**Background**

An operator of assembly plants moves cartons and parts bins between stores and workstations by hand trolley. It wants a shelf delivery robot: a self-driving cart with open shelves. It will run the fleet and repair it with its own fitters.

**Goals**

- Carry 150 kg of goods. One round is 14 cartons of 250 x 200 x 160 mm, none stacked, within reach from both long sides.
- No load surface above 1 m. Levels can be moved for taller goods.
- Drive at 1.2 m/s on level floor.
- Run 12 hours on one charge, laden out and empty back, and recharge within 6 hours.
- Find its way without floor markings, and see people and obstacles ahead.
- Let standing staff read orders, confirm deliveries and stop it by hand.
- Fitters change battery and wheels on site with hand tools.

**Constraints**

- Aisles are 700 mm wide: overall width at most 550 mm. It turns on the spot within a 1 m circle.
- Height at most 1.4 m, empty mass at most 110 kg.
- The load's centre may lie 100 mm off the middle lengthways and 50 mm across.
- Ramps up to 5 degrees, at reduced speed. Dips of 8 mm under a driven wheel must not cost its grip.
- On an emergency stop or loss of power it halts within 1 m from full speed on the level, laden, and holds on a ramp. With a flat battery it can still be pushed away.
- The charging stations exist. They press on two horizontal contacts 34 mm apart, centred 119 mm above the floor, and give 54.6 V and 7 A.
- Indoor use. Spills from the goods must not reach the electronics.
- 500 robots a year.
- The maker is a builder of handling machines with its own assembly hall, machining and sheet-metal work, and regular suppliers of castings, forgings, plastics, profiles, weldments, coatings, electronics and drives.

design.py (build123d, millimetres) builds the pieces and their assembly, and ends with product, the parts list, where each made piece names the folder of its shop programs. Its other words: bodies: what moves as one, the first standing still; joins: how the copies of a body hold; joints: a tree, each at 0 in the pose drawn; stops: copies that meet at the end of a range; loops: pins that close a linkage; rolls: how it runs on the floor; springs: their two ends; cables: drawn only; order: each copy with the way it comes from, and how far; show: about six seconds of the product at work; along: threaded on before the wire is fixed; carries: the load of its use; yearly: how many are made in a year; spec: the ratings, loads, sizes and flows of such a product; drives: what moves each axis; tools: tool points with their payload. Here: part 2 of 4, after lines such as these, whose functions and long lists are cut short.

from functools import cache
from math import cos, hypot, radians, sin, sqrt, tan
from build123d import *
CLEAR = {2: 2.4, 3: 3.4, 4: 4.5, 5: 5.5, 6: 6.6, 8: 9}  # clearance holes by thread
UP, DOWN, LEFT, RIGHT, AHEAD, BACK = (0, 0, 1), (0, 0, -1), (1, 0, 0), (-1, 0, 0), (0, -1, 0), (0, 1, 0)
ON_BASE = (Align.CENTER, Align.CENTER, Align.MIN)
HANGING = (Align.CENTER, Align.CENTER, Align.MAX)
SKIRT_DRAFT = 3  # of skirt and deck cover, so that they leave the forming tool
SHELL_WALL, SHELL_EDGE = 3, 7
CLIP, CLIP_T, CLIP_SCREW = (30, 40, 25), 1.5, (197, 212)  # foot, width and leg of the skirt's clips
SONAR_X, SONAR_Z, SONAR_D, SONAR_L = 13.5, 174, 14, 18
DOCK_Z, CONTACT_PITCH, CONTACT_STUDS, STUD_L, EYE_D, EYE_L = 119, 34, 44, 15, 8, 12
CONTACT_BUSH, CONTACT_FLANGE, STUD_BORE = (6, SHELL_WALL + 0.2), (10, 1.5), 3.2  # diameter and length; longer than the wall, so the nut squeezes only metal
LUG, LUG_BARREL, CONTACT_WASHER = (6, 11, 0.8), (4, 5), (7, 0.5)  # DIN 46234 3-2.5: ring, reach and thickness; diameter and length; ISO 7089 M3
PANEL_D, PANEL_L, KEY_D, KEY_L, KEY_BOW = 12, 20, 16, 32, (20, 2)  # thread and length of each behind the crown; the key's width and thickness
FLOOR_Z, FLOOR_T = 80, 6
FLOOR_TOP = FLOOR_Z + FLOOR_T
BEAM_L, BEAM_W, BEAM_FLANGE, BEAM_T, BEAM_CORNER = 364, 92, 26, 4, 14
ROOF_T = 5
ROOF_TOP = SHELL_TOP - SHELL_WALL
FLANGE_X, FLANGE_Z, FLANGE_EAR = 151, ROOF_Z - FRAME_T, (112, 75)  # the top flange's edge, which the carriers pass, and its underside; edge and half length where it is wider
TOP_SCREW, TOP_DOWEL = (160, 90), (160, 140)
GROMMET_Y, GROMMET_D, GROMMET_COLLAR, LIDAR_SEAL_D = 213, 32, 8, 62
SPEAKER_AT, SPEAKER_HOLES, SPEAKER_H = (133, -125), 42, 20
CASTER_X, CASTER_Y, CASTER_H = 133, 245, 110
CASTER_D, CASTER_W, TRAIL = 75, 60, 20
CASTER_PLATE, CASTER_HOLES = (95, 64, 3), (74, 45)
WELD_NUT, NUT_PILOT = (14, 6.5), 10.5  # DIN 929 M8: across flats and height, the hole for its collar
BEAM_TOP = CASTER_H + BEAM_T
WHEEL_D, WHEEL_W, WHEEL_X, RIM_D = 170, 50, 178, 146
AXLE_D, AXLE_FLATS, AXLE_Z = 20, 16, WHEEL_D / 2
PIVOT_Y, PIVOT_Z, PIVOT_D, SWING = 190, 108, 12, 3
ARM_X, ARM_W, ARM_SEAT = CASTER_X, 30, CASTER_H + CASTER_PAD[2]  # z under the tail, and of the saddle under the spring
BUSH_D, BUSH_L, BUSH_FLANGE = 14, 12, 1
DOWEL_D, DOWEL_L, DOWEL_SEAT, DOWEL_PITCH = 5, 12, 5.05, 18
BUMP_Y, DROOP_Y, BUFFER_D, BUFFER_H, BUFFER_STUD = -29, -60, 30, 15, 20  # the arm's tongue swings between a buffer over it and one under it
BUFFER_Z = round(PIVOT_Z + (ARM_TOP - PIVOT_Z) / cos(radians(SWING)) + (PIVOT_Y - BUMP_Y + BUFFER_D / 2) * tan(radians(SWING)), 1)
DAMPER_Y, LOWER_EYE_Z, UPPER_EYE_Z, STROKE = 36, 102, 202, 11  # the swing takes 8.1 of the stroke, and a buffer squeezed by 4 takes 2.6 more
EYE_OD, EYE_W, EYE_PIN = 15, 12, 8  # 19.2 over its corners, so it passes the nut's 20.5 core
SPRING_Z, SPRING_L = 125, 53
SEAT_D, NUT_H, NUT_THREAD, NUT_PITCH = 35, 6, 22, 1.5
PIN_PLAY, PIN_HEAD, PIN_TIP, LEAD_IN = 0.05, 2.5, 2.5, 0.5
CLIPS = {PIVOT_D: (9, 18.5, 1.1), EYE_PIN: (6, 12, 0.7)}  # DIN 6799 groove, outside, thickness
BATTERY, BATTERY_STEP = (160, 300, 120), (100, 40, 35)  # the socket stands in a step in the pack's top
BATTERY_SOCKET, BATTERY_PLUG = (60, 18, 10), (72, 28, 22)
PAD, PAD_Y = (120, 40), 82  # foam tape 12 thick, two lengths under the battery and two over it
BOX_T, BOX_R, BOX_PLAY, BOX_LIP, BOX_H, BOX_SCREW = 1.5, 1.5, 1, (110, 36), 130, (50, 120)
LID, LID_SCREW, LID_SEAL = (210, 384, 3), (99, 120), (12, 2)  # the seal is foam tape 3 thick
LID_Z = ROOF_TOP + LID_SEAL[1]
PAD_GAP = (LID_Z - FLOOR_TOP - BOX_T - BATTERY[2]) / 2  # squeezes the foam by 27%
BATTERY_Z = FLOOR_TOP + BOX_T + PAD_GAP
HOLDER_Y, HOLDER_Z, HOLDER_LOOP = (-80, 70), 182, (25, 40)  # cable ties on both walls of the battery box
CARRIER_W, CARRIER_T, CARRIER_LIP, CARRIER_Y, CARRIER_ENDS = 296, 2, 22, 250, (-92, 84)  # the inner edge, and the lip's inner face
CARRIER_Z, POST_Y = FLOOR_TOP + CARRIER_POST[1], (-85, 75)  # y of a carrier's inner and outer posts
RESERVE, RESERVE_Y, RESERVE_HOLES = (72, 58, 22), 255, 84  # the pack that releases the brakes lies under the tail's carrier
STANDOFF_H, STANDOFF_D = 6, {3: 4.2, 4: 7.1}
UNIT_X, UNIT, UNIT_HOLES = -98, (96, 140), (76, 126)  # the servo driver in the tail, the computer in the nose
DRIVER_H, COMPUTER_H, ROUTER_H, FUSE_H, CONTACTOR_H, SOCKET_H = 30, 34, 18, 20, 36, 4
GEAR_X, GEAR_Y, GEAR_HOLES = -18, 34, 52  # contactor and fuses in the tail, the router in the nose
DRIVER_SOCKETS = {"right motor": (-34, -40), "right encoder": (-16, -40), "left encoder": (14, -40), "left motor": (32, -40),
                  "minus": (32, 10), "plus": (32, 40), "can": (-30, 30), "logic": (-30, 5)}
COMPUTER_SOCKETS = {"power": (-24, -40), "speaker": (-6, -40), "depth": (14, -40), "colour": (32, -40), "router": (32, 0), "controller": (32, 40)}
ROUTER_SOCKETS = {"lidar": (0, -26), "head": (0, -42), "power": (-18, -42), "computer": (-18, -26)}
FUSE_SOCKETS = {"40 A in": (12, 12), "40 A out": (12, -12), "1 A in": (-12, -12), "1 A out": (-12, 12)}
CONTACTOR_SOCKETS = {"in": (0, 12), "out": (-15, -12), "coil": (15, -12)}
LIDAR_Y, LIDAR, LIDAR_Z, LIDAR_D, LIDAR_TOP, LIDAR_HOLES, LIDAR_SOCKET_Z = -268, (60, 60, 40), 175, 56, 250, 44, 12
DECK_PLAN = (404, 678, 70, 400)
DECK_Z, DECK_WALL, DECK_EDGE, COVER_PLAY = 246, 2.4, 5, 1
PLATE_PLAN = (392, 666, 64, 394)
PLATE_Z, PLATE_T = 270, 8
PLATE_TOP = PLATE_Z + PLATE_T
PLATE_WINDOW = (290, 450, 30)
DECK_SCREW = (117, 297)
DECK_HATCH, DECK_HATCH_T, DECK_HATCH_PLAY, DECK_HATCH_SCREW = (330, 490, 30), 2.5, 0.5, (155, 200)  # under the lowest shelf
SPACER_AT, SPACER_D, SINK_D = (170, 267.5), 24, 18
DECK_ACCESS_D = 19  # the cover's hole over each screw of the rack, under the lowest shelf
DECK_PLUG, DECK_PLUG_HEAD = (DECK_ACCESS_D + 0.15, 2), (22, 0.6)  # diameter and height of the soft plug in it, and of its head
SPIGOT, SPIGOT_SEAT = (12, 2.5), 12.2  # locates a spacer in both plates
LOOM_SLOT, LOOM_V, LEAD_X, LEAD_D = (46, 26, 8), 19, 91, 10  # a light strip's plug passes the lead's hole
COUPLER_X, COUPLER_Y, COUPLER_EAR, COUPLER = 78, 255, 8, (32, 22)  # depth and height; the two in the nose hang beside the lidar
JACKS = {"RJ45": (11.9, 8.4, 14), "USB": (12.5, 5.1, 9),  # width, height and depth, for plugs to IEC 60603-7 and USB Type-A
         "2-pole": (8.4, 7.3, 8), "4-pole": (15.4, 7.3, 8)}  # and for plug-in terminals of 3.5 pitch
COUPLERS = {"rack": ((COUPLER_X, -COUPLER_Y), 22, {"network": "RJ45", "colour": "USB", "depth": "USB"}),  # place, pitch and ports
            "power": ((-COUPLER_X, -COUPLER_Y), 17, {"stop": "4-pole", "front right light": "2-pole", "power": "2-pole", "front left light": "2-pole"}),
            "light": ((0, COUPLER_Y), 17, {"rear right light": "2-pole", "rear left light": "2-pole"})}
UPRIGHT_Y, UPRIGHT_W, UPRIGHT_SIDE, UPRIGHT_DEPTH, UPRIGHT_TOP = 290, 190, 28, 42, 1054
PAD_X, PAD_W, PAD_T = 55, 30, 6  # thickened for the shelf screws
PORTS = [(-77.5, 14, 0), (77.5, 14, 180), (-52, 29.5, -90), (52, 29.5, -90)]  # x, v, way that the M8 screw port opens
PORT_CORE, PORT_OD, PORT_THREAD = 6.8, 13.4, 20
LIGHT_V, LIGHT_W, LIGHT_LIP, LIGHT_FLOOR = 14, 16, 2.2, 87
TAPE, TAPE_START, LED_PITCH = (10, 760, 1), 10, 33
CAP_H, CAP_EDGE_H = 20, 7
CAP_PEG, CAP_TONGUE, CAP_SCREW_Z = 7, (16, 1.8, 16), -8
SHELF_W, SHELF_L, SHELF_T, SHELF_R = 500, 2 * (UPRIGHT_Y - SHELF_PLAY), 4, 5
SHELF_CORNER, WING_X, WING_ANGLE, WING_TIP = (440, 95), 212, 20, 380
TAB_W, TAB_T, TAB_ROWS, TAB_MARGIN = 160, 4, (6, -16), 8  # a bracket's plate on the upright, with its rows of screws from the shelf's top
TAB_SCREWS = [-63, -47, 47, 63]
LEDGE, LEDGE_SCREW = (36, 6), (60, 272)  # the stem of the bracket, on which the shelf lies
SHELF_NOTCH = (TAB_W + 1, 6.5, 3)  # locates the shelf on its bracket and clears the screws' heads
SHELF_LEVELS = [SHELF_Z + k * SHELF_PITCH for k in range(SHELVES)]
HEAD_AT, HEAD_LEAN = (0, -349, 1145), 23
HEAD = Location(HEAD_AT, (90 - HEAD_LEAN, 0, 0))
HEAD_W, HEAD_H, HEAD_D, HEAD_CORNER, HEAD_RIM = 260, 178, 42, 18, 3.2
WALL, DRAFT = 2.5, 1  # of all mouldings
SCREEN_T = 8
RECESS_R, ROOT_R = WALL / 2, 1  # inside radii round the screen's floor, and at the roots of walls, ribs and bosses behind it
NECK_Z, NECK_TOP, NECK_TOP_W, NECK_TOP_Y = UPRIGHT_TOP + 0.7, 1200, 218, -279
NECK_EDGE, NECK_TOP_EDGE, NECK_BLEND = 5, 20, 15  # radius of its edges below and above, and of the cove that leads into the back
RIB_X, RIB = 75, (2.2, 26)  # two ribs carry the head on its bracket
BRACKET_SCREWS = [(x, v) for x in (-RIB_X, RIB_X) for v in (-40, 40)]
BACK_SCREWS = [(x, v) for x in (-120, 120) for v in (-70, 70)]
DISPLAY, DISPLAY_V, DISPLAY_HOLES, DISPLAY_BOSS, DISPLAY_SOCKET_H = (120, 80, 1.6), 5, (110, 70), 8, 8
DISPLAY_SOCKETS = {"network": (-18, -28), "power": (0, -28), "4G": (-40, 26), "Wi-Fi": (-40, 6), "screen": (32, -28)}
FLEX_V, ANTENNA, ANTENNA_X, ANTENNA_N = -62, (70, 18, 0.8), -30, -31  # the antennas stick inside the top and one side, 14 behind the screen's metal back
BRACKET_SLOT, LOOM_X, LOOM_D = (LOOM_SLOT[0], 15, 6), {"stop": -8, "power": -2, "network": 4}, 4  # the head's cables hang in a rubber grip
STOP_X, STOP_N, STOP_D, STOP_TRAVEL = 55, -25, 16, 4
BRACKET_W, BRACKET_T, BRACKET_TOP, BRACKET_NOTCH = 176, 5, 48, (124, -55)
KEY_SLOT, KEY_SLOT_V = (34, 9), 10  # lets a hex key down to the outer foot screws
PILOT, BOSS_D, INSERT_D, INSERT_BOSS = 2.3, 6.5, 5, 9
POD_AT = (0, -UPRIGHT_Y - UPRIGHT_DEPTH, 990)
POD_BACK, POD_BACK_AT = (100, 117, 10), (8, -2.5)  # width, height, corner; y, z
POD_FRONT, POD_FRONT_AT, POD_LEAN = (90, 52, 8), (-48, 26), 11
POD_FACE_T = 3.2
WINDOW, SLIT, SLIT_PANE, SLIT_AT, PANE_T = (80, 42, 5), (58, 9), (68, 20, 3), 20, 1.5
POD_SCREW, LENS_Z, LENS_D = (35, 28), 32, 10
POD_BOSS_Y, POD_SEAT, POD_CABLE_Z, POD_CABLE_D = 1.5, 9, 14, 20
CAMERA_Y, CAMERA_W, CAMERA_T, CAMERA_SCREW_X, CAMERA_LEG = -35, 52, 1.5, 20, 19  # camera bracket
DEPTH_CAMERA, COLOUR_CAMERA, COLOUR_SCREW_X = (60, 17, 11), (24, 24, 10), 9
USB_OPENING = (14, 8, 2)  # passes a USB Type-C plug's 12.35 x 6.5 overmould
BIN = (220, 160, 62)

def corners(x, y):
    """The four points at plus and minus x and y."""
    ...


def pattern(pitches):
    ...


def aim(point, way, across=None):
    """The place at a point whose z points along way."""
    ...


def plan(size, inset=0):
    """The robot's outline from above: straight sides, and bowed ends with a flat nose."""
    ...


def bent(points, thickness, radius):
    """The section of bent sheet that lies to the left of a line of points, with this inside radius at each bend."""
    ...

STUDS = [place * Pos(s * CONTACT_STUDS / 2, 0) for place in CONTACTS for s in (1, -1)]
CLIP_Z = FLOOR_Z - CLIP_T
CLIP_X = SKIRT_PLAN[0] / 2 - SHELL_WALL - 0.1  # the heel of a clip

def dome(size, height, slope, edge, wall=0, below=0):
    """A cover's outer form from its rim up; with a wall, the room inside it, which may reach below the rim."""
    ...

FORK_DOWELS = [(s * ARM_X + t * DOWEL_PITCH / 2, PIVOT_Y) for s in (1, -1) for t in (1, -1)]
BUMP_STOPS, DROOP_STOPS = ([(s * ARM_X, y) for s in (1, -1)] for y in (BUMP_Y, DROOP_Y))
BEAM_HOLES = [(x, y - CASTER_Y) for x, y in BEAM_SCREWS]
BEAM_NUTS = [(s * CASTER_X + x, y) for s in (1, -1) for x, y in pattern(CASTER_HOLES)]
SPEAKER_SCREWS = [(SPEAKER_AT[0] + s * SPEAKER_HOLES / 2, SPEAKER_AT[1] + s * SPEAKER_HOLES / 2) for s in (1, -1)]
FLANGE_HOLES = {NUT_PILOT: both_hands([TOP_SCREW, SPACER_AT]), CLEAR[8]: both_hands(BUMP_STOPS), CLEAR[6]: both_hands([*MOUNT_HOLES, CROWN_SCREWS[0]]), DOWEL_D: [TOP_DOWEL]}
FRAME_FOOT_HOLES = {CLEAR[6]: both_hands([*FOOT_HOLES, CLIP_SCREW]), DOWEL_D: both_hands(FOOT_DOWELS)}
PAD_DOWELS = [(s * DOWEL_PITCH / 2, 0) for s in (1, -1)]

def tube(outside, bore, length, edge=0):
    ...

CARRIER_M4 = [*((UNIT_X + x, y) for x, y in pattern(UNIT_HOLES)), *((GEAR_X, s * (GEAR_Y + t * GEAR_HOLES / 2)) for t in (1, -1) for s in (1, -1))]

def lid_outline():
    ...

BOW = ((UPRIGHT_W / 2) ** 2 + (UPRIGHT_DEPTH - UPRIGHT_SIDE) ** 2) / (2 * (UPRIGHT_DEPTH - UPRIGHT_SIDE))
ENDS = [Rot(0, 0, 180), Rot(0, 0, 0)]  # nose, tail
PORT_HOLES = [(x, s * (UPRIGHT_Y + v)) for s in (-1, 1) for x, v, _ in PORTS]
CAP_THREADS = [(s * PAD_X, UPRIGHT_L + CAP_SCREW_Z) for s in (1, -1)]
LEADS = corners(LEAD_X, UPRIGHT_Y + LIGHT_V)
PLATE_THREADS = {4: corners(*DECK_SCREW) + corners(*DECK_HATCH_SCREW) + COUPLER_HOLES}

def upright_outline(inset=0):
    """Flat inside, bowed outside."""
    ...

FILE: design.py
def cap_moulding():
    crown = ((UPRIGHT_W / 2) ** 2 + (CAP_H - CAP_EDGE_H) ** 2) / (2 * (CAP_H - CAP_EDGE_H))
    with BuildPart() as room:
        extrude(upright_outline(WALL), CAP_H, dir=UP, taper=DRAFT)
        with Locations(aim((0, 0, CAP_H - crown), BACK, UP)):
            Cylinder(crown - WALL, UPRIGHT_W, mode=Mode.INTERSECT)
        fillet(room.faces().sort_by(Axis.Z)[-1].edges(), 0.7)
    with BuildPart() as cap:
        extrude(upright_outline(), CAP_H + 1, dir=UP, taper=DRAFT)
        with Locations(aim((0, 0, CAP_H - crown), BACK, UP)):
            Cylinder(crown, UPRIGHT_W, mode=Mode.INTERSECT)
        fillet(cap.faces().sort_by(Axis.Z)[-1].edges(), 2)
        add(room.part, mode=Mode.SUBTRACT)
        ceiling = lambda x: CAP_H - crown + sqrt((crown - WALL) ** 2 - x**2)
        for x, v, _ in PORTS[:2]:  # hollow pegs that locate it in the outer screw ports
            with Locations((x, v, -CAP_PEG)):
                Cone(PORT_CORE / 2 - 0.3, PORT_CORE / 2 - 0.1, CAP_PEG + ceiling(x) + 1, align=ON_BASE)
                Cone(2, 1.7, CAP_PEG + ceiling(x) - 0.2, align=ON_BASE, mode=Mode.SUBTRACT)
        with BuildSketch(Plane.XY.offset(ceiling(PAD_X) + 1.2)):  # tongues behind the upright's pads
            with Locations([(x, PAD_T + 0.3 + CAP_TONGUE[1] / 2) for x, _ in CAP_THREADS]):
                Rectangle(*CAP_TONGUE[:2])
        extrude(amount=-ceiling(PAD_X) - 1.2 - CAP_TONGUE[2], taper=0.5)
    return cap.part


def make_rear_cap():
    """The tips of two screws in the upright pass through its tongues and pin it."""
    with BuildPart() as cap:
        add(cap_moulding())
        with Locations([aim((x, 0, CAP_SCREW_Z), BACK) for x, _ in CAP_THREADS]):
            Cylinder(CLEAR[5] / 2, 2 * PAD_T, align=ON_BASE, mode=Mode.SUBTRACT)
    return cap.part


def make_deck_spacer():
    length, (d, spigot) = PLATE_Z - ROOF_TOP, SPIGOT
    with BuildPart() as spacer:
        add(tube(SPACER_D, CLEAR[8], length, LEAD_IN))
        with Locations((0, 0, -spigot)):
            add(tube(d, CLEAR[8], length + 2 * spigot, LEAD_IN))
    return spacer.part


def make_deck_plate():
    """A steel frame that carries both uprights."""
    with BuildPart() as plate:
        with BuildSketch():
            add(plan(PLATE_PLAN))
            RectangleRounded(*PLATE_WINDOW, mode=Mode.SUBTRACT)
            with GridLocations(0, 2 * (UPRIGHT_Y + LOOM_V), 1, 2):
                RectangleRounded(*LOOM_SLOT, mode=Mode.SUBTRACT)
            for d, points in {**PLATE_THREADS, CLEAR[8]: PORT_HOLES, LEAD_D: LEADS}.items():
                with Locations(points):
                    Circle(d / 2, mode=Mode.SUBTRACT)
        extrude(amount=PLATE_T)
        with Locations([(x, y, PLATE_T) for x, y in corners(*SPACER_AT)]):
            CounterSinkHole(SPIGOT_SEAT / 2, SINK_D / 2, counter_sink_angle=90)
    return plate.part


def deck_body(*wall):
    return dome(DECK_PLAN, PLATE_TOP + DECK_WALL - DECK_Z, SKIRT_DRAFT, DECK_EDGE, *wall)


def deck_hatch_outline(play=0):
    with BuildSketch() as outline:
        RectangleRounded(DECK_HATCH[0] + 2 * play, DECK_HATCH[1] + 2 * play, DECK_HATCH[2] + play)
    return outline.sketch


def make_deck_hatch():
    """Lies flush in the deck cover, over the battery and the couplers."""
    with BuildPart() as hatch:
        with BuildSketch():
            add(deck_hatch_outline())
            with Locations(corners(*DECK_HATCH_SCREW)):
                Circle(CLEAR[4] / 2, mode=Mode.SUBTRACT)
            with GridLocations(DECK_HATCH[0], 0, 2, 1):  # for a fingertip
                Circle(12, mode=Mode.SUBTRACT)
        extrude(amount=DECK_HATCH_T)
    return hatch.part


def make_deck_cover():
    with BuildPart() as cover:
        add(deck_body())
        add(deck_body(DECK_WALL, 1), mode=Mode.SUBTRACT)
        with BuildSketch(Plane.XY.offset(PLATE_TOP - DECK_Z - 1)):
            with Locations([end * Pos(0, UPRIGHT_Y) for end in ENDS]):
                add(upright_outline(-COVER_PLAY))
            add(deck_hatch_outline(DECK_HATCH_PLAY))
            for d, points in {CLEAR[4]: corners(*DECK_SCREW), DECK_ACCESS_D: corners(*SPACER_AT)}.items():
                with Locations(points):
                    Circle(d / 2)
        extrude(amount=2 * DECK_WALL, mode=Mode.SUBTRACT)
    return cover.part


def make_shelf():
    """A tray with both long edges raised; its top lies on z = 0."""
    width, corner = SHELF_CORNER
    root = SHELF_L / 2 - corner + sqrt(corner**2 - (WING_X - width / 2 + corner) ** 2)
    angle, outer = radians(WING_ANGLE), SHELF_R + SHELF_T
    edge = Vector(WING_X + outer * sin(angle), 0, SHELF_R - outer * cos(angle))
    reach = (SHELF_W / 2 - edge.X) / cos(angle)
    with BuildPart() as wing:
        with BuildSketch(Plane.YZ.offset(WING_X)):
            Rectangle(2 * root, SHELF_T, align=(Align.CENTER, Align.MAX))
        revolve(axis=Axis((WING_X, 0, SHELF_R), AHEAD), revolution_arc=WING_ANGLE)
        with BuildSketch(Plane(edge, (cos(angle), 0, sin(angle)), (-sin(angle), 0, cos(angle)))) as blade:
            Polygon((0, -root), (reach, -WING_TIP / 2), (reach, WING_TIP / 2), (0, root), align=None)
            fillet(blade.vertices().group_by(Axis.X)[-1], 20)
        extrude(amount=SHELF_T)
    with BuildPart() as shelf:
        with BuildSketch():
            RectangleRounded(width, SHELF_L, corner)
            Rectangle(2 * WING_X, SHELF_L, mode=Mode.INTERSECT)
            with GridLocations(0, SHELF_L, 1, 2):
                RectangleRounded(SHELF_NOTCH[0], 2 * SHELF_NOTCH[1], SHELF_NOTCH[2], mode=Mode.SUBTRACT)
            with Locations(corners(*LEDGE_SCREW)):  # take up the distance between the uprights
                SlotOverall(CLEAR[5] + 2, CLEAR[5], rotation=90, mode=Mode.SUBTRACT)
        extrude(amount=-SHELF_T)
        with Locations(ENDS):
            add(wing.part)
    return shelf.part


def tee_section():
    """The shelf bracket's extrusion: x runs from the upright's face toward the shelf's middle, y up from the shelf's top."""
    top, bottom, (reach, stem) = TAB_ROWS[0] + TAB_MARGIN, TAB_ROWS[1] - TAB_MARGIN, LEDGE
    with BuildSketch() as section:
        with Locations((0, bottom)):
            Rectangle(TAB_T, top - bottom, align=(Align.MIN, Align.MIN))
        with Locations((0, -SHELF_T)):
            Rectangle(reach, stem, align=(Align.MIN, Align.MAX))
        fillet([v for v in section.vertices() if v.X > 0], 1)
    return section.sketch


def make_shelf_bracket():
    with BuildPart() as bracket:
        extrude(tee_section(), TAB_W / 2, both=True)
        with Locations([aim((0, row, x), LEFT) for row in TAB_ROWS for x in TAB_SCREWS]):
            Cylinder(CLEAR[5] / 2, TAB_T, align=ON_BASE, mode=Mode.SUBTRACT)
        with Locations([aim((UPRIGHT_Y - LEDGE_SCREW[1], -SHELF_T, s * LEDGE_SCREW[0]), AHEAD) for s in (1, -1)]):
            Cylinder(5 / 2, LEDGE[1], align=ON_BASE, mode=Mode.SUBTRACT)
    return bracket.part


# ---------------------------------------------------------------- head

HEAD_FLOOR = -SCREEN_T - WALL
FLARE = HEAD_D * tan(radians(DRAFT))
STOP_AT = aim((STOP_X, HEAD_H / 2 - STOP_N * tan(radians(DRAFT)), STOP_N), (0, 1, tan(radians(DRAFT))), (1, 0, 0))
DISPLAY_SCREWS = [(x, DISPLAY_V + v) for x, v in pattern(DISPLAY_HOLES)]
HEAD_SEATS = [(BRACKET_SCREWS, INSERT_D, 10), (BACK_SCREWS, PILOT, 9)]  # places, diameter and depth; each boss is cored from the front
FOOT = Pos(0, -UPRIGHT_Y, UPRIGHT_TOP)  # the head bracket's place


def head_outline(inset, n):
    with BuildSketch(Plane.XY.offset(n)) as outline:
        RectangleRounded(HEAD_W - 2 * inset, HEAD_H - 2 * inset, HEAD_CORNER - inset)
    return outline.sketch


def head_moulding():
    """The frame round the screen, with a floor behind it that carries the bosses."""
    depth = HEAD_D + HEAD_FLOOR
    with BuildPart() as room:
        extrude(head_outline(HEAD_RIM - FLARE, -HEAD_D), depth, dir=UP, taper=DRAFT)
        with BuildSketch(Plane.XY.offset(HEAD_FLOOR)):  # bosses
            with Locations(BRACKET_SCREWS):
                Circle(INSERT_BOSS / 2 + 0.5)
            with Locations(BACK_SCREWS):
                Circle(BOSS_D / 2 + 0.5)
        extrude(amount=-depth, taper=DRAFT, mode=Mode.SUBTRACT)
        with BuildSketch(Plane.XY.offset(HEAD_FLOOR + 1)):  # ribs from wall to wall through the bracket's bosses
            with GridLocations(2 * RIB_X, 0, 2, 1):
                Rectangle(RIB[0], HEAD_H - 2)
        extrude(amount=-RIB[1] - 1, taper=0.6, mode=Mode.SUBTRACT)
        with Locations([(x, v, HEAD_FLOOR) for x, v in DISPLAY_SCREWS]):
            Cone(BOSS_D / 2, BOSS_D / 2 + 0.2, DISPLAY_BOSS, align=HANGING, mode=Mode.SUBTRACT)
        fillet(room.faces().group_by(Axis.Z)[-1].edges(), ROOT_R)
    with BuildPart() as recess:
        extrude(head_outline(HEAD_RIM - 0.15, 0), SCREEN_T, dir=DOWN, taper=DRAFT)
        fillet(recess.faces().sort_by(Axis.Z)[0].edges(), RECESS_R)
    with BuildPart() as shell:
        extrude(head_outline(-FLARE, -HEAD_D), HEAD_D, dir=UP, taper=DRAFT)
        fillet(shell.faces().sort_by(Axis.Z)[-1].edges(), 1.5)
        add([recess.part, room.part], mode=Mode.SUBTRACT)
        with Locations([(x, v, HEAD_FLOOR) for x, v in DISPLAY_SCREWS]):
            Cylinder(PILOT / 2, DISPLAY_BOSS, align=HANGING, mode=Mode.SUBTRACT)
        for points, d, length in HEAD_SEATS:
            with Locations([(x, v, -HEAD_D) for x, v in points]):
                Cylinder(d / 2, length, align=ON_BASE, mode=Mode.SUBTRACT)
                with Locations((0, 0, length)):
                    Cone(d / 2 + 0.2, d / 2 + 0.7, HEAD_D - SCREEN_T - length, align=ON_BASE, mode=Mode.SUBTRACT)
        with BuildSketch(Plane.XY.offset(-SCREEN_T)):  # for the screen's flat cable
            with Locations((DISPLAY_SOCKETS["screen"][0], FLEX_V)):
                SlotOverall(40, 12)
        extrude(amount=-WALL, mode=Mode.SUBTRACT)
    return shell.part


def make_head_shell():
    with BuildPart() as shell:
        add(head_moulding())
        with Locations(STOP_AT):
            Cylinder(STOP_D / 2 + 0.1, 4 * HEAD_RIM, mode=Mode.SUBTRACT)
    return shell.part


@cache
def neck_body(wall=0):
    """The wedge that leads from the upright's top into the back of the head, in the head's coordinates; with a wall, the room inside it."""
    back_face = Plane.XY.offset(wall - HEAD_D - WALL)
    with BuildPart() as neck:
        for z, width, back, edge in ((NECK_Z, UPRIGHT_W, -UPRIGHT_Y, NECK_EDGE), (NECK_TOP, NECK_TOP_W, NECK_TOP_Y, NECK_TOP_EDGE)):
            with BuildSketch(Plane(HEAD.inverse() * Pos(0, back - 40, z))):
                RectangleRounded(width - 2 * wall, 80 - 2 * wall, edge - wall)
        loft(ruled=True)
        split(bisect_by=back_face, keep=Keep.BOTTOM)
        with Locations(back_face):
            Box(2 * HEAD_W, 2 * HEAD_H, WALL, align=ON_BASE)
        crease = neck.faces().filter_by(Plane.XY).sort_by(Axis.Z)[0].inner_wires()[0].edges()
        fillet(crease.sort_by(Axis.Y)[1:], NECK_BLEND + wall)
        split(bisect_by=back_face, keep=Keep.BOTTOM)
        if wall:  # a floor closes the cove at each side of the upright
            with Locations([HEAD.inverse() * Pos(s * (UPRIGHT_W / 2 - wall - 0.5 + NECK_BLEND), -UPRIGHT_Y, NECK_Z) for s in (1, -1)]):
                Box(2 * NECK_BLEND, HEAD_H, 2 * wall, mode=Mode.SUBTRACT)
    return neck.part


def make_head_back():
    with BuildPart() as back:
        extrude(head_outline(-FLARE, -HEAD_D), WALL, dir=DOWN)
        fillet(back.faces().sort_by(Axis.Z)[0].edges(), 1.5)
        with Locations(HEAD.inverse() * Pos(0, -UPRIGHT_Y, NECK_Z)):  # clears the upright
            Box(UPRIGHT_W + 1, 200, 40, align=HANGING, mode=Mode.SUBTRACT)
        add(neck_body())
        add(neck_body(WALL), mode=Mode.SUBTRACT)
        with Locations([(x, v, -HEAD_D) for x, v in BACK_SCREWS]):
            Cylinder(3.2 / 2, WALL, align=HANGING, mode=Mode.SUBTRACT)
    return back.part


def make_head_bracket():
    """A foot on the upright's top and two arms that lean back behind the head."""
    face = FOOT.inverse() * HEAD * Pos(0, 0, -HEAD_D)
    top = (face * Pos(0, BRACKET_TOP)).position
    knee = top.Y - top.Z * tan(radians(HEAD_LEAN))
    with BuildPart() as bracket:
        extrude(Plane.YZ * bent([(top.Y, top.Z), (knee, 0), (-WALL - 1, 0)], BRACKET_T, BRACKET_T), BRACKET_W / 2, both=True)
        with BuildSketch(Plane(face)):
            with Locations((0, BRACKET_NOTCH[1])):
                RectangleRounded(BRACKET_NOTCH[0], HEAD_H, 6, align=(Align.CENTER, Align.MIN))
            with Locations([(x, KEY_SLOT_V) for x, _, _ in PORTS[:2]]):
                SlotOverall(*KEY_SLOT, rotation=90)
            with Locations(BRACKET_SCREWS):
                Circle(CLEAR[4] / 2)
        extrude(amount=-BRACKET_T, mode=Mode.SUBTRACT)
        with BuildSketch():
            with Locations([(x, -v) for x, v, _ in PORTS]):
                Circle(CLEAR[8] / 2)
            with Locations((0, -LOOM_V)):
                RectangleRounded(*BRACKET_SLOT)
        extrude(amount=BRACKET_T, mode=Mode.SUBTRACT)
    return bracket.part


# ---------------------------------------------------------------- camera pod

POD_FACE = Plane((0, *POD_FRONT_AT), LEFT, (0, -cos(radians(POD_LEAN)), sin(radians(POD_LEAN))))
POD_TOP = POD_BACK_AT[1] + POD_BACK[1] / 2
POD_CHIN = POD_FACE.from_local_coords((0, -POD_FRONT[1] / 2))
POD_DOWN = (Vector(0, POD_BACK_AT[0], POD_BACK_AT[1] - POD_BACK[1] / 2) - POD_CHIN).normalized()
POD_UNDER = Plane(POD_CHIN + POD_DOWN * SLIT_AT, LEFT, (0, POD_DOWN.Z, -POD_DOWN.Y))  # at the slit, z outward
DEPTH_SEAT = Plane(Pos(POD_DOWN) * Location(POD_UNDER.offset(-WALL - PANE_T - 1 - DEPTH_CAMERA[2])))  # in the middle of the slanted slit
COLOUR_SEAT = Plane((0, CAMERA_Y + CAMERA_T, LENS_Z), LEFT, AHEAD)


@cache
def pod_body(wall=0):
    """The pod's outer form; with a wall, the room inside it."""
    with BuildPart() as body:
        for plane, (width, height, corner) in ((Plane((0, *POD_BACK_AT), LEFT, AHEAD), POD_BACK), (POD_FACE, POD_FRONT)):
            chin = -1 / POD_UNDER.z_dir.dot(plane.y_dir)  # the sloping wall, measured in this section
            with BuildSketch(plane):
                with Locations((0, wall * (chin - 1) / 2)):
                    RectangleRounded(width - 2 * wall, height - wall * (1 + chin), corner - wall)
        loft(ruled=True)
        if wall:
            split(bisect_by=POD_FACE.offset(-POD_FACE_T), keep=Keep.BOTTOM)
        else:
            fillet(body.faces().sort_by(Axis.Y)[0].edges(), 2)
    return body.part


def make_camera_pod():
    with BuildPart() as room:
        add(pod_body(WALL))
        for s in (1, -1):  # bosses; those of the inserts bear on the upright
            with Locations(aim((s * POD_SCREW[0], POD_BOSS_Y + 2, POD_SCREW[1]), AHEAD)):
                Cone(INSERT_BOSS / 2, INSERT_BOSS / 2 + 0.7, 62, align=ON_BASE, mode=Mode.SUBTRACT)
            with Locations(aim((s * CAMERA_SCREW_X, CAMERA_Y, LENS_Z), AHEAD)):
                Cone(BOSS_D / 2, BOSS_D / 2 + 0.4, 20, align=ON_BASE, mode=Mode.SUBTRACT)
    with BuildPart() as pod:
        add(pod_body())
        add(room.part, mode=Mode.SUBTRACT)
        with Locations((0, 0, POD_TOP)):  # a land for the mould's gate
            Box(8, 5, 1.5, align=HANGING)
        with Locations((0, BOW, 0)):  # the rim follows the upright's bow
            Cylinder(BOW, 200, mode=Mode.SUBTRACT)
        with BuildSketch(POD_FACE.offset(-PANE_T)):
            RectangleRounded(WINDOW[0] + 0.4, WINDOW[1] + 0.8, WINDOW[2])
        extrude(amount=4, dir=AHEAD, mode=Mode.SUBTRACT)
        for grow, shift in ((0, 6), (0.4, -3)):  # the slit, drawn along the mould's pull
            with BuildSketch(Plane(POD_UNDER.origin + (0, shift, 0), LEFT, POD_UNDER.z_dir)):
                RectangleRounded(SLIT[0] + grow, SLIT[1] + grow, 3)
        loft(ruled=True, mode=Mode.SUBTRACT)
        with Locations(aim((0, CAMERA_Y, LENS_Z), AHEAD)):
            Cylinder(LENS_D / 2 + 3, 20, align=ON_BASE, mode=Mode.SUBTRACT)
        for s in (1, -1):
            with Locations(aim((s * CAMERA_SCREW_X, CAMERA_Y, LENS_Z), AHEAD)):
                Cylinder(PILOT / 2, 20, align=ON_BASE, mode=Mode.SUBTRACT)
            with Locations(aim((s * POD_SCREW[0], POD_BOSS_Y, POD_SCREW[1]), AHEAD)):
                Cylinder(INSERT_D / 2, 2 * POD_SEAT, mode=Mode.SUBTRACT)
                with Locations((0, 0, POD_SEAT)):
                    Cone(INSERT_D / 2 + 0.1, INSERT_D / 2 + 0.8, 50, align=ON_BASE, mode=Mode.SUBTRACT)
    return pod.part


def pane(size):
    with BuildPart() as glass:
        with BuildSketch():
            RectangleRounded(*size)
        extrude(amount=PANE_T)
    return glass.part


def make_front_window():
    """Clear before the lens, and printed black from behind round it."""
    return pane(WINDOW)


def make_slit_window():
    return pane(SLIT_PANE)


def make_camera_bracket():
    """Holds the colour camera upright and the depth camera on a leg that follows the pod's underside."""
    seat = DEPTH_SEAT.origin
    knee = seat + POD_DOWN * ((CAMERA_Y - seat.Y) / POD_DOWN.Y)
    end = knee + POD_DOWN * CAMERA_LEG
    with BuildPart() as bracket:
        line = [(CAMERA_Y, LENS_Z + COLOUR_CAMERA[1] / 2), (knee.Y, knee.Z), (end.Y, end.Z)]
        extrude(Plane.YZ * bent(line, CAMERA_T, CAMERA_T), CAMERA_W / 2, both=True)
        with BuildSketch(COLOUR_SEAT):
            Circle(LENS_D / 2 + 0.25)
            for x, d in ((COLOUR_SCREW_X, CLEAR[2]), (CAMERA_SCREW_X, 3.2)):
                with GridLocations(2 * x, 0, 2, 1):
                    Circle(d / 2)
        extrude(amount=CAMERA_T, mode=Mode.SUBTRACT)
        with BuildSketch(DEPTH_SEAT):
            RectangleRounded(*USB_OPENING)
            with GridLocations(2 * CAMERA_SCREW_X, 0, 2, 1):
                Circle(CLEAR[3] / 2)
        extrude(amount=-CAMERA_T, mode=Mode.SUBTRACT)
    return bracket.part


# ---------------------------------------------------------------- bought units


def turned(*profile, edges=(), radius=0):
    """A round piece from its half section (r, z), with the corners named in edges rounded."""
    with BuildPart() as body:
        with BuildSketch(Plane.XZ) as section:
            Polygon(*profile, align=None)
            if edges:
                fillet([section.vertices().sort_by_distance(p)[0] for p in edges], radius)
        revolve(axis=Axis.Z)
    return body.part


MOTOR_HALF, AXLE_END = 23, ARM_X - ARM_W / 2 - WHEEL_X  # the motor's z points outward from the wheel's middle
BEARING_Z, STACK, SPIDER_Z = (-21, 9), (-17, 9), -2
BRAKE_FACE, BRAKE_GAP, BRAKE_R = 15, 0.2, 60


def make_motor_stator():
    """Axle with two flats, spider, 27-tooth wound stack and encoder board."""
    shoulder = AXLE_END + ARM_W
    with BuildPart() as stator:
        add(turned((0, AXLE_END), (AXLE_D / 2 - 1, AXLE_END), (AXLE_D / 2, AXLE_END + 1), (AXLE_D / 2, shoulder), (13, shoulder), (13, -MOTOR_HALF - 1), (AXLE_D / 2, -MOTOR_HALF - 1),
                   (AXLE_D / 2, -9), (13, -9), (13, -8), (48, -8), (48, STACK[0]), (62, STACK[0]), (62, STACK[1]), (48, STACK[1]), (48, SPIDER_Z), (13, SPIDER_Z), (13, 9),
                   (AXLE_D / 2, 9), (AXLE_D / 2, 20), (0, 20)))
        with Locations((0, 0, AXLE_END)), GridLocations(AXLE_FLATS + 10, 0, 2, 1):
            Box(10, AXLE_D, ARM_W, align=ON_BASE, mode=Mode.SUBTRACT)
        with PolarLocations(58, 27):
            Box(12, 3, 2 * MOTOR_HALF, mode=Mode.SUBTRACT)
        with Locations((0, 31, -11)):
            Box(30, 12, 6)
    return stator.part

def make_motor_brake():
    """Magnet and armature plate on the stator's spider, as released. Without current, springs press the plate on the lining."""
    return turned((25, SPIDER_Z), (47, SPIDER_Z), (47, BRAKE_FACE - 3), (BRAKE_R, BRAKE_FACE - 3), (BRAKE_R, BRAKE_FACE), (25, BRAKE_FACE))


def make_brake_lining():
    """On the inside of the rotor's outer cover."""
    return turned((48, BRAKE_FACE + BRAKE_GAP), (BRAKE_R, BRAKE_FACE + BRAKE_GAP), (BRAKE_R, 19), (48, 19))


def make_motor_rotor():
    """Rim with its magnet ring and both side covers."""
    rim, h = RIM_D / 2, MOTOR_HALF
    with BuildPart() as rotor:
        add(turned((10.5, -h), (rim, -h), (rim, h), (30, h), (26, h + 2), (0, h + 2), (0, 21), (21, 21), (21, 9), (24, 9), (24, 19), (67, 19), (67, STACK[1]), (63, STACK[1]),
                   (63, STACK[0]), (67, STACK[0]), (67, -19), (24, -19), (24, -9), (21, -9), (21, -21), (10.5, -21)))
        with Locations((0, 0, h), (0, 0, -h)), PolarLocations(rim - 5, 8):
            Cylinder(2.5, 2)
    return rotor.part


def make_motor_bearing():
    return tube(42, AXLE_D + 0.06, 12)  # 6004-2RS


def make_motor_tyre():
    r, half = WHEEL_D / 2, WHEEL_W / 2
    with BuildPart() as tyre:
        add(turned((RIM_D / 2, -half), (r, -half), (r, half), (RIM_D / 2, half), edges=[(r, -half), (r, half)], radius=8))
        for z in (-10, 0, 10):
            with Locations((0, 0, z - 1)):
                add(tube(WHEEL_D + 2, WHEEL_D - 4, 2), mode=Mode.SUBTRACT)
    return tyre.part


def make_caster_plate():
    """Mounting plate, swivel race and kingpin; the mounting face lies on z = 0."""
    with BuildPart() as plate:
        with BuildSketch():
            RectangleRounded(*CASTER_PLATE[:2], 9)
            with Locations(pattern(CASTER_HOLES)):
                Circle(CLEAR[8] / 2, mode=Mode.SUBTRACT)
        extrude(amount=-CASTER_PLATE[2])
        add(turned((0, -3), (28, -3), (28, -10), (6, -10), (6, -24), (10, -24), (10, -27), (0, -27)))
    return plate.part


def make_caster_fork():
    axle = CASTER_D / 2 - CASTER_H
    with BuildPart() as fork:
        add(turned((6.05, -10), (26, -10), (26, -16), (18, -32), (0, -32), (0, -27.1), (10.1, -27.1), (10.1, -23.9), (6.05, -23.9)))
        with BuildSketch(Plane.YZ):
            with Locations((-TRAIL, axle)):
                Circle(CASTER_D / 2 - 4)
            Polygon((-17, -31), (-TRAIL - 25, axle + 20), (-TRAIL + 33, axle), (17, -31), align=None)
            with Locations((-TRAIL, axle)):
                Circle(4.05, mode=Mode.SUBTRACT)
        extrude(amount=3.5, both=True)
    return fork.part


def make_caster_wheels():
    r, half = CASTER_D / 2, CASTER_W / 2
    side = [(0, half), (9, half), (11, half - 2), (24, half - 2), (26, half), (r, half), (r, 4), (4, 4)]
    return turned(*side, *[(x, -z) for x, z in side[::-1]], edges=[(r, half), (r, -half)], radius=10)


def damper_eye():
    with BuildPart() as eye:
        with BuildSketch(Plane.YZ):
            Circle(EYE_OD / 2)
            Circle(EYE_PIN / 2, mode=Mode.SUBTRACT)
        extrude(amount=EYE_W / 2, both=True)
    return eye.part


BARREL_END = 144 - UPPER_EYE_Z  # from the upper eye
PISTON_Z = 160 - LOWER_EYE_Z  # from the lower eye


def make_damper_barrel():
    """Threaded outside for the preload nut; its origin is the upper eye."""
    low = PISTON_Z + LOWER_EYE_Z - UPPER_EYE_Z - STROKE
    with BuildPart() as barrel:
        add(damper_eye())
        add(turned((0, -5), (5, -5), (5, -13), (NUT_THREAD / 2, -13), (NUT_THREAD / 2, BARREL_END), (4.05, BARREL_END), (4.05, low), (8.05, low),
                   (8.05, low + 2 * STROKE + 6), (0, low + 2 * STROKE + 6)))
    return barrel.part


def make_damper_rod():
    """Lower eye, spring seat, rod and piston."""
    seat = SPRING_Z - LOWER_EYE_Z
    with BuildPart() as rod:
        add(damper_eye())
        add(turned((0, 5), (5, 5), (5, seat - 3), (SEAT_D / 2, seat - 3), (SEAT_D / 2, seat), (12.3, seat), (12.3, seat + 3), (4, seat + 3), (4, PISTON_Z),
                   (8, PISTON_Z), (8, PISTON_Z + 6), (0, PISTON_Z + 6)))
    return rod.part


def make_pivot_bush():
    return turned((PIVOT_D / 2, BUSH_FLANGE), (10, BUSH_FLANGE), (10, 0), (BUSH_D / 2, 0), (BUSH_D / 2, BUSH_FLANGE - BUSH_L), (PIVOT_D / 2, BUSH_FLANGE - BUSH_L))


def make_buffer():
    return turned((0, 0), (BUFFER_D / 2, 0), (BUFFER_D / 2, BUFFER_H), (8 / 2, BUFFER_H), (8 / 2, BUFFER_H + BUFFER_STUD), (0, BUFFER_H + BUFFER_STUD))


STEP_AT = Pos(0, (BATTERY[1] - BATTERY_STEP[1]) / 2, BATTERY[2] - BATTERY_STEP[2])  # the floor of the battery's step


def battery_socket():
    """Keyed by one cut corner."""
    with BuildPart() as socket:
        Box(*BATTERY_SOCKET, align=ON_BASE)
        chamfer(socket.edges().filter_by(Axis.Z)[0], 4)
    return socket.part


def make_battery():
    with BuildPart() as pack:
        Box(*BATTERY, align=ON_BASE)
        fillet(pack.edges().filter_by(Axis.Z), 6)
        with Locations(STEP_AT):
            Box(*BATTERY_STEP, align=ON_BASE, mode=Mode.SUBTRACT)
            add(battery_socket())
        with Locations((0, 0, BATTERY[2])):  # lifting strap
            Box(25, 120, 5, align=ON_BASE)
            Box(25, 100, 3.5, align=ON_BASE, mode=Mode.SUBTRACT)
    return pack.part


def make_battery_plug():
    """Pulled off upward and laid in the finger bay; its leads leave toward the tail."""
    with BuildPart() as plug:
        Box(*BATTERY_PLUG, align=ON_BASE)
        fillet(plug.edges().filter_by(Axis.Z), 3)
        add(battery_socket(), mode=Mode.SUBTRACT)
        with Locations((0, 0, BATTERY_PLUG[2])):  # grip
            Box(40, 5, 10, align=ON_BASE)
    return plug.part


def make_reserve_battery():
    """A hard case with two ears; its leads leave toward the tail."""
    return cased_unit(RESERVE, (RESERVE_HOLES + 12, 24), [(s * RESERVE_HOLES / 2, 0) for s in (1, -1)], [])


def make_lid_seal():
    """As it sits, squeezed."""
    width, gap = LID_SEAL
    with BuildPart() as seal:
        with BuildSketch():
            add(lid_outline())
            RectangleRounded(LID[0] - 2 * width, LID[1] - 2 * width, 3, mode=Mode.SUBTRACT)
        extrude(amount=gap)
    return seal.part


def make_battery_pad():
    """As it sits, squeezed."""
    with BuildPart() as pad:
        Box(*PAD, PAD_GAP, align=ON_BASE)
    return pad.part


def cased_unit(case, flange, holes, sockets, fins=0):
    """A case on a 2 mm flange with M4 holes, with its keyed sockets on top."""
    with BuildPart() as unit:
        with BuildSketch():
            RectangleRounded(*flange, 3)
            with Locations(holes):
                Circle(CLEAR[4] / 2, mode=Mode.SUBTRACT)
        extrude(amount=2)
        with BuildSketch():
            RectangleRounded(*case[:2], 3)
        extrude(amount=case[2])
        for x, y in sockets:
            with Locations((x, y, case[2])):
                Box(14, 12, SOCKET_H, align=ON_BASE)
        if fins:
            with Locations((0, 12, case[2])), GridLocations(6, 0, fins, 1):
                Box(2, 70, SOCKET_H, align=ON_BASE)
    return unit.part


def make_servo_driver():
    return cased_unit((UNIT[0], UNIT[1] - 28, DRIVER_H), UNIT, pattern(UNIT_HOLES), DRIVER_SOCKETS.values(), 7)


def make_computer():
    return cased_unit((UNIT[0], UNIT[1] - 28, COMPUTER_H), UNIT, pattern(UNIT_HOLES), COMPUTER_SOCKETS.values(), 7)


def make_router():
    reach = GEAR_Y + GEAR_HOLES / 2
    return cased_unit((56, 104, ROUTER_H), (56, 2 * reach + 12), [(0, -reach), (0, reach)], ROUTER_SOCKETS.values())


def make_fuse_holder():
    return cased_unit((44, 40, FUSE_H), (24, GEAR_HOLES + 12), [(0, -GEAR_HOLES / 2), (0, GEAR_HOLES / 2)], FUSE_SOCKETS.values())


def make_contactor():
    return cased_unit((48, 40, CONTACTOR_H), (24, GEAR_HOLES + 12), [(0, -GEAR_HOLES / 2), (0, GEAR_HOLES / 2)], CONTACTOR_SOCKETS.values())


def make_lidar():
    with BuildPart() as lidar:
        Box(*LIDAR, align=ON_BASE)
        fillet(lidar.edges().filter_by(Axis.Z), 5)
        Cylinder(LIDAR_D / 2, LIDAR_TOP - LIDAR_Z, align=ON_BASE)
        fillet(lidar.faces().sort_by(Axis.Z)[-1].edges(), 4)
        with Locations((0, LIDAR[1] / 2, LIDAR_SOCKET_Z)):
            Box(14, 2 * SOCKET_H, 12)
        with Locations(pattern((LIDAR_HOLES, LIDAR_HOLES))):
            Cylinder(2, 8, align=ON_BASE, mode=Mode.SUBTRACT)
    return lidar.part


def make_speaker():
    with BuildPart() as speaker:
        with BuildSketch():
            RectangleRounded(52, 52, 5)
            with Locations([(x - SPEAKER_AT[0], y - SPEAKER_AT[1]) for x, y in SPEAKER_SCREWS]):
                Circle(CLEAR[4] / 2, mode=Mode.SUBTRACT)
        extrude(amount=2)
        add(turned((0, 2), (24, 2), (14, 12), (14, SPEAKER_H), (0, SPEAKER_H)))
        Cone(21, 8, 8, align=ON_BASE, mode=Mode.SUBTRACT)
    return speaker.part


def grommet(d, collar, wall):
    """Its collar stands above what is spilt on the top plate."""
    r, bore = d / 2, d / 2 - wall
    return turned((bore, collar), (r, collar), (r, 2), (r + 3, 2), (r + 3, 0), (r, 0), (r, -ROOF_T), (r + 1.5, -ROOF_T), (r, -ROOF_T - 2), (bore, -ROOF_T - 2))


def make_grommet():
    return grommet(GROMMET_D, GROMMET_COLLAR, wall=3)


def make_lidar_seal():
    """The lidar squeezes its wall by a quarter."""
    return grommet(LIDAR_SEAL_D, collar=4, wall=4)


def make_loom_grip():
    """A split rubber block that snaps into the head bracket's slot and grips the three cables."""
    width, depth, corner = BRACKET_SLOT
    with BuildPart() as grip:
        for lap, z, height in ((0.8, -2, 2), (0, 0, BRACKET_T), (2, BRACKET_T, 3)):
            with BuildSketch(Plane.XY.offset(z)):
                RectangleRounded(width + 2 * lap, depth + 2 * lap, corner + lap)
                with Locations([(x, 0) for x in LOOM_X.values()]):
                    Circle(LOOM_D / 2, mode=Mode.SUBTRACT)
            extrude(amount=height)
    return grip.part


def port_x(pitch, ports, name):
    return (list(ports).index(name) - (len(ports) - 1) / 2) * pitch


def coupler(pitch, ports):
    """A row of feed-through couplers, each with a keyed socket in both faces; it hangs from z = 0."""
    width, (depth, height) = len(ports) * pitch, COUPLER
    with BuildPart() as block:
        with BuildSketch():
            RectangleRounded(width + 4 * COUPLER_EAR, depth, 3)
            with GridLocations(width + 2 * COUPLER_EAR, 0, 2, 1):
                Circle(CLEAR[4] / 2, mode=Mode.SUBTRACT)
        extrude(amount=-2)
        Box(width + 2, depth, height, align=HANGING)
        for name, kind in ports.items():
            with Locations([aim((port_x(pitch, ports, name), s * depth / 2, -height / 2), (0, s, 0), LEFT) for s in (1, -1)]):
                Box(*JACKS[kind], align=HANGING, mode=Mode.SUBTRACT)
    return block.part


def make_rack_coupler():
    return coupler(*COUPLERS["rack"][1:])


def make_power_coupler():
    return coupler(*COUPLERS["power"][1:])


def make_light_coupler():
    return coupler(*COUPLERS["light"][1:])


def make_deck_plug():
    """Its head lies on z = 0, and its hollow shank is pressed into the cover."""
    (d, length), (head, height) = DECK_PLUG, DECK_PLUG_HEAD
    return turned((0, height), (head / 2 - 1, height), (head / 2, 0), (d / 2, 0), (d / 2, LEAD_IN - length), (d / 2 - LEAD_IN, -length), (d / 2 - 1.5, -length), (d / 2 - 1.5, -0.4), (0, -0.4))


def make_cable_holder():
    """A self-adhesive base on z = 0, with a cable tie round the loom."""
    with BuildPart() as holder:
        Box(20, 20, 2, align=ON_BASE)
        with BuildSketch(Plane.XZ):
            with Locations((0, 2 + HOLDER_LOOP[0] / 2)):
                RectangleRounded(HOLDER_LOOP[1] + 2.4, HOLDER_LOOP[0] + 2.4, 5.2)
                RectangleRounded(*HOLDER_LOOP[::-1], 4, mode=Mode.SUBTRACT)
        extrude(amount=2.4, both=True)
    return holder.part


def sleeved_sensor(d, length):
    """A sensor in a rubber sleeve; its flange bears on z = 0, and its lip springs out behind the shell."""
    r = d / 2
    return turned((0, 0.4), (r - 2, 0.4), (r - 2, 1), (r + 1, 1), (r + 1, 0), (r, 0), (r, -SHELL_WALL), (r + 0.6, -SHELL_WALL), (r - 0.3, -SHELL_WALL - 3), (r - 0.3, -length), (0, -length))


def make_sonar():
    return sleeved_sensor(SONAR_D, SONAR_L)


def make_dock_eye():
    return sleeved_sensor(EYE_D, EYE_L)


def make_charge_socket():
    with BuildPart() as socket:
        with BuildSketch():
            RectangleRounded(34, 17, 4)
        extrude(amount=2.5)
        fillet(socket.faces().sort_by(Axis.Z)[-1].edges(), 1)
        Cylinder(PANEL_D / 2, PANEL_L, align=HANGING)
    return socket.part


def make_key_switch():
    """Release, off and on."""
    r, (bow, thickness) = KEY_D / 2, KEY_BOW
    with BuildPart() as switch:
        add(turned((0, 3), (r, 3), (r + 1.5, 1.5), (r + 1.5, 0), (r, 0), (r, -KEY_L), (0, -KEY_L)))
        with BuildSketch(Plane.YZ):
            with Locations((0, 3)):
                Rectangle(r, r, align=(Align.CENTER, Align.MIN))
            with Locations((0, 5)):
                RectangleRounded(bow, 0.8 * bow, 6, align=(Align.CENTER, Align.MIN))
            with Locations((0, 0.8 * bow)):
                Circle(2, mode=Mode.SUBTRACT)
        extrude(amount=thickness / 2, both=True)
    return switch.part


def ring_nut(d):
    with BuildPart() as nut:
        with BuildSketch():
            RegularPolygon(d / 2 + 1.5, 6, major_radius=False)
            Circle(d / 2, mode=Mode.SUBTRACT)
        extrude(amount=3)
    return nut.part


STOP_L = 32


def make_stop_body():
    r = STOP_D / 2
    return turned((4.05, 4), (10, 4), (10, 0), (r, 0), (r, -STOP_L), (0, -STOP_L), (0, -16), (6.05, -16), (6.05, -6), (4.05, -6))


def make_stop_button():
    low = 4 + STOP_TRAVEL
    return turned((0, 21), (13, 21), (13, low + 2), (10, low), (4, low), (4, -6), (6, -6), (6, -9), (0, -9), edges=[(13, 21)], radius=6)


def make_touchscreen():
    with BuildPart() as screen:
        extrude(head_outline(HEAD_RIM + 0.3, 0), 2, dir=DOWN)
        extrude(head_outline(HEAD_RIM + 2, -2), SCREEN_T - 2, dir=DOWN)
    return screen.part


def make_display_board():
    """Its underside lies on z = 0, its parts face -z."""
    with BuildPart() as board:
        with BuildSketch():
            RectangleRounded(*DISPLAY[:2], 3)
            with Locations(pattern(DISPLAY_HOLES)):
                Circle(3.2 / 2, mode=Mode.SUBTRACT)
        extrude(amount=-DISPLAY[2])
        with Locations((0, 0, -DISPLAY[2])):
            with Locations(list(DISPLAY_SOCKETS.values())):
                Box(14, 12, DISPLAY_SOCKET_H, align=HANGING)
            with Locations((-5, 8)):  # the processor's heat sink
                Box(38, 38, 3, align=HANGING)
                with GridLocations(6, 0, 7, 1):
                    Box(2, 38, 11, align=HANGING)
            with Locations((35, 10)):  # 4G module
                Box(26, 30, 4, align=HANGING)
    return board.part


def make_antenna():
    with BuildPart() as antenna:
        Box(*ANTENNA, align=ON_BASE)
    return antenna.part


def make_depth_camera():
    with BuildPart() as camera:
        with BuildSketch():
            RectangleRounded(*DEPTH_CAMERA[:2], 4)
        extrude(amount=DEPTH_CAMERA[2])
        with Locations((0, 0, DEPTH_CAMERA[2])), GridLocations(20, 0, 3, 1):
            Cylinder(3, 1, align=HANGING, mode=Mode.SUBTRACT)
        with GridLocations(2 * CAMERA_SCREW_X, 0, 2, 1):
            Cylinder(3 / 2, 6, align=ON_BASE, mode=Mode.SUBTRACT)
    return camera.part


def make_colour_camera():
    with BuildPart() as camera:
        Box(*COLOUR_CAMERA, align=HANGING)
        Cylinder(LENS_D / 2, 10, align=ON_BASE)
        with GridLocations(2 * COLOUR_SCREW_X, 0, 2, 1):
            Cylinder(2 / 2, 5, align=HANGING, mode=Mode.SUBTRACT)
    return camera.part


def make_light_strip():
    """Self-adhesive tape, its back on y = 0."""
    with BuildPart() as strip:
        Box(TAPE[0], TAPE[2], TAPE[1], align=(Align.CENTER, Align.MIN, Align.MIN))
        with Locations([(0, TAPE[2], z) for z in range(LED_PITCH // 2, TAPE[1], LED_PITCH)]):
            Box(5, 1.6, 5, align=(Align.CENTER, Align.MIN, Align.CENTER))
    return strip.part


def make_carton(size):
    with BuildPart() as carton:
        Box(*size, align=ON_BASE)
        with Locations((0, 0, 2)):
            Box(*(v - 4 for v in size), align=ON_BASE, mode=Mode.SUBTRACT)
    return carton.part


def make_bin():
    length, width, height = BIN
    with BuildPart() as box:
        with BuildSketch(Plane.XZ):
            Polygon((-length / 2, 0), (length / 2 - 20, 0), (length / 2, height / 2), (length / 2 - 30, height), (-length / 2, height), align=None)
        extrude(amount=width / 2, both=True)
        with BuildSketch(Plane.XZ):
            Polygon((3 - length / 2, 3), (length / 2 - 22, 3), (length / 2 - 4, height / 2), (length / 2, height / 2), (length / 2, height), (3 - length / 2, height), align=None)
        extrude(amount=width / 2 - 3, both=True, mode=Mode.SUBTRACT)
    return box.part


# ---------------------------------------------------------------- standard parts

HEADS = {"ISO4762": {4: (7, 4, 3), 6: (10, 6, 5), 8: (13, 8, 6)},  # head diameter, head height, key
         "ISO7380": {3: (5.7, 1.65, 2), 4: (7.6, 2.2, 2.5), 5: (9.5, 2.75, 3), 6: (10.5, 3.3, 4), 8: (14, 4.4, 5)},
         "ISO7045": {2: (4, 1.6, 1.3)}, "TAPPING": {2.9: (5.5, 2.4, 2)}, "ISO10642": {8: (17.9, 0, 5)}}


@cache
def make_screw(name):
    """From its standard name, such as ISO4762 M6x25."""
    kind, size = name.split()
    d, length = map(float, size.lstrip("M").split("x"))
    across, height, key = HEADS[kind][d]
    r, lead = across / 2, min(0.12 * d, 0.6)
    tip = [(0.3, -length), (d / 2, 0.8 * d - length)] if kind == "TAPPING" else [(d / 2 - lead, -length), (d / 2, lead - length)]
    with BuildPart() as screw:
        with BuildSketch(Plane.XZ):
            with BuildLine():
                if kind == "ISO10642":
                    Polyline((0, 0), (0, -length), *tip, (d / 2, d / 2 - r), (r, 0), close=True)
                elif kind == "ISO4762":
                    Polyline((0, height), (0, -length), *tip, (d / 2, 0), (r, 0), (r, 0.9 * height), (0.9 * r, height), close=True)
                else:
                    rim = (r, (0.15 if kind == "ISO7380" else 0.45) * height)
                    Polyline((0.65 * key, height), (0, height), (0, -length), *tip, (d / 2, 0), (r, 0), rim)
                    RadiusArc(rim, (0.65 * key, height), -r)
            make_face()
        revolve(axis=Axis.Z)
        with BuildSketch(Plane.XY.offset(height)):
            RegularPolygon(key / 2, 6, major_radius=False)
        extrude(amount=-0.55 * (height or d * 0.8), mode=Mode.SUBTRACT)
    return screw.part


def make_clip(pin):
    groove, outside, thickness = CLIPS[pin]
    with BuildPart() as clip:
        with BuildSketch():
            Circle(outside / 2)
            Circle(groove / 2, mode=Mode.SUBTRACT)
            Rectangle(outside, 0.85 * groove, align=(Align.MIN, Align.CENTER), mode=Mode.SUBTRACT)
        extrude(amount=thickness)
    return clip.part


def make_dowel():
    """ISO 8752 spring pin, as it sits in its holes."""
    with BuildPart() as pin:
        add(turned((1.5, 0), (2.1, 0), (DOWEL_D / 2, 1), (DOWEL_D / 2, DOWEL_L - 1), (2.1, DOWEL_L), (1.5, DOWEL_L)))
        Box(DOWEL_D, 0.6, DOWEL_L, align=(Align.MIN, Align.CENTER, Align.MIN), mode=Mode.SUBTRACT)
    return pin.part


def make_weld_nut():
    with BuildPart() as nut:
        with BuildSketch():
            RegularPolygon(WELD_NUT[0] / 2, 6, major_radius=False)
        extrude(amount=WELD_NUT[1] - 0.8)
        Cylinder(NUT_PILOT / 2 - 0.1, 0.8, align=HANGING)
        Cylinder(8 / 2, 2 * WELD_NUT[1], mode=Mode.SUBTRACT)
    return nut.part


def make_stud():
    return turned((0, 0), (1.5, 0), (1.5, STUD_L - 0.4), (1.1, STUD_L), (0, STUD_L))


def make_contact_lug():
    """A ring terminal; its barrel points along x."""
    (ring, reach, thickness), (barrel, length) = LUG, LUG_BARREL
    with BuildPart() as lug:
        with BuildSketch():
            Circle(ring / 2)
            Rectangle(reach, barrel - 1, align=(Align.MIN, Align.CENTER))
            Circle(STUD_BORE / 2, mode=Mode.SUBTRACT)
        extrude(amount=thickness)
        with Locations(aim((reach, 0, barrel / 2 + 0.1), LEFT)):
            Cylinder(barrel / 2, length, align=HANGING)
    return lug.part


def make_lock_nut():
    with BuildPart() as nut:
        with BuildSketch():
            RegularPolygon(5.5 / 2, 6, major_radius=False)
        extrude(amount=2.4)
        Cylinder(2.5, 4, align=ON_BASE)
        Cylinder(1.5, 4, align=ON_BASE, mode=Mode.SUBTRACT)
    return nut.part


def make_insert():
    return turned((2, 0), (INSERT_D / 2, 0), (INSERT_D / 2, -8), (2, -8))


# ---------------------------------------------------------------- places

SIDES = {"left": 1, "right": -1}
CASTERS = dict(zip(("front left", "front right", "rear left", "rear right"), corners(CASTER_X, CASTER_Y)))
MOTORS = [Location((s * WHEEL_X, 0, AXLE_Z), (0, s * 90, 0)) for s in SIDES.values()]
BAYS = [end * Pos(0, CARRIER_Y, CARRIER_Z) for end in ENDS]  # nose, tail
NOSE_BAY, TAIL_BAY = (bay * Pos(0, 0, STANDOFF_H) for bay in BAYS)
UPRIGHTS = [end * Pos(0, UPRIGHT_Y, PLATE_TOP) for end in ENDS]
GROOVES = [place * Location((s * UPRIGHT_W / 2, LIGHT_V, 0), (0, 0, -s * 90)) for place in UPRIGHTS for s in (1, -1)]
LIGHTS = ("front right light", "front left light", "rear left light", "rear right light")  # as the grooves
POD = Pos(POD_AT)
DISPLAY_AT = HEAD * Pos(0, DISPLAY_V, HEAD_FLOOR - DISPLAY_BOSS)
ANTENNAS = {name: HEAD * aim(Vector(*at, ANTENNA_N) + Vector(way) * (half - HEAD_RIM - ANTENNA_N * tan(radians(DRAFT))), -Vector(way) - (0, 0, tan(radians(DRAFT))), along)
            for name, at, way, half, along in (("4G", (ANTENNA_X, 0), BACK, HEAD_H / 2, LEFT), ("Wi-Fi", (0, 0), RIGHT, HEAD_W / 2, BACK))}
CASTER_SCREWS = [(x, y - CASTER_Y) for x, y in BEAM_NUTS]
FRAMES = ENDS[::-1]  # left, right
WELD_NUTS = [*(Pos(x, y, BEAM_TOP) for x, y in CASTER_SCREWS), *(frame * aim((x, y, FLANGE_Z), DOWN) for frame in FRAMES for x, y in FLANGE_HOLES[NUT_PILOT])]
DOWELS = [*(Pos(x, y, FLOOR_Z) for x, y in FORK_DOWELS),
          *(Pos(s * ARM_X + x, CASTER_Y + y, ARM_SEAT - DOWEL_L / 2) for s in SIDES.values() for x, y in PAD_DOWELS),
          *(frame * Pos(x, y, z) for frame in FRAMES for points, z in ((FRAME_FOOT_HOLES[DOWEL_D], FLOOR_Z), ([TOP_DOWEL], ROOF_TOP - DOWEL_L)) for x, y in points)]
BRACKETS = [end * aim((0, UPRIGHT_Y, z), RIGHT, AHEAD) for end in ENDS for z in SHELF_LEVELS]
COUPLER_AT = {name: Pos(*at, PLATE_Z) for name, (at, _, _) in COUPLERS.items()}
BUFFERS = [place for bump, droop in zip(BUMP_STOPS, DROOP_STOPS) for place in (Pos(*bump, BUFFER_Z), aim((*droop, FLOOR_TOP + BUFFER_H), DOWN))]
FLANGES = [p * aim((0, 0, -CONTACT_BUSH[1] - CONTACT_FLANGE[1]), DOWN, LEFT if k < 4 else RIGHT) for k, p in enumerate(STUDS)]  # on the bushes: z into the robot, x to its left
LUGS = {k: place for k, place in enumerate(FLANGES, 1) if place.position.X < 0}  # one on each contact, by the number of its stud
WASHERS = [place * Pos(0, 0, LUG[2] * (k in LUGS)) for k, place in enumerate(FLANGES, 1)]
PLUG_AT = Pos(0, 0, BATTERY_Z) * STEP_AT
GEAR_SCREWS = [*(bay * Pos(x, y) for bay in (NOSE_BAY, TAIL_BAY) for x, y in CARRIER_M4[:6]), *(TAIL_BAY * Pos(x, y) for x, y in CARRIER_M4[6:])]

CLIPS_AT = [end * Pos(CLIP_X, s * CLIP_SCREW[1], CLIP_Z) for end in ENDS for s in (1, -1)]
PADS = [Pos(0, s * PAD_Y, z) for z in (FLOOR_TOP + BOX_T, LID_Z - PAD_GAP) for s in (1, -1)]

# Screws: standard name and places, each with its z toward the head. Those in metal threads are coated with threadlocker.
SCREWS = {
    "Beam screw": ("ISO7380 M6x10", [Pos(x, y, FLOOR_TOP + BEAM_T) for x, y in BEAM_HOLES]),
    "Caster screw": ("ISO4762 M8x14", [aim((x, y, CASTER_H - CASTER_PLATE[2]), DOWN) for x, y in CASTER_SCREWS]),
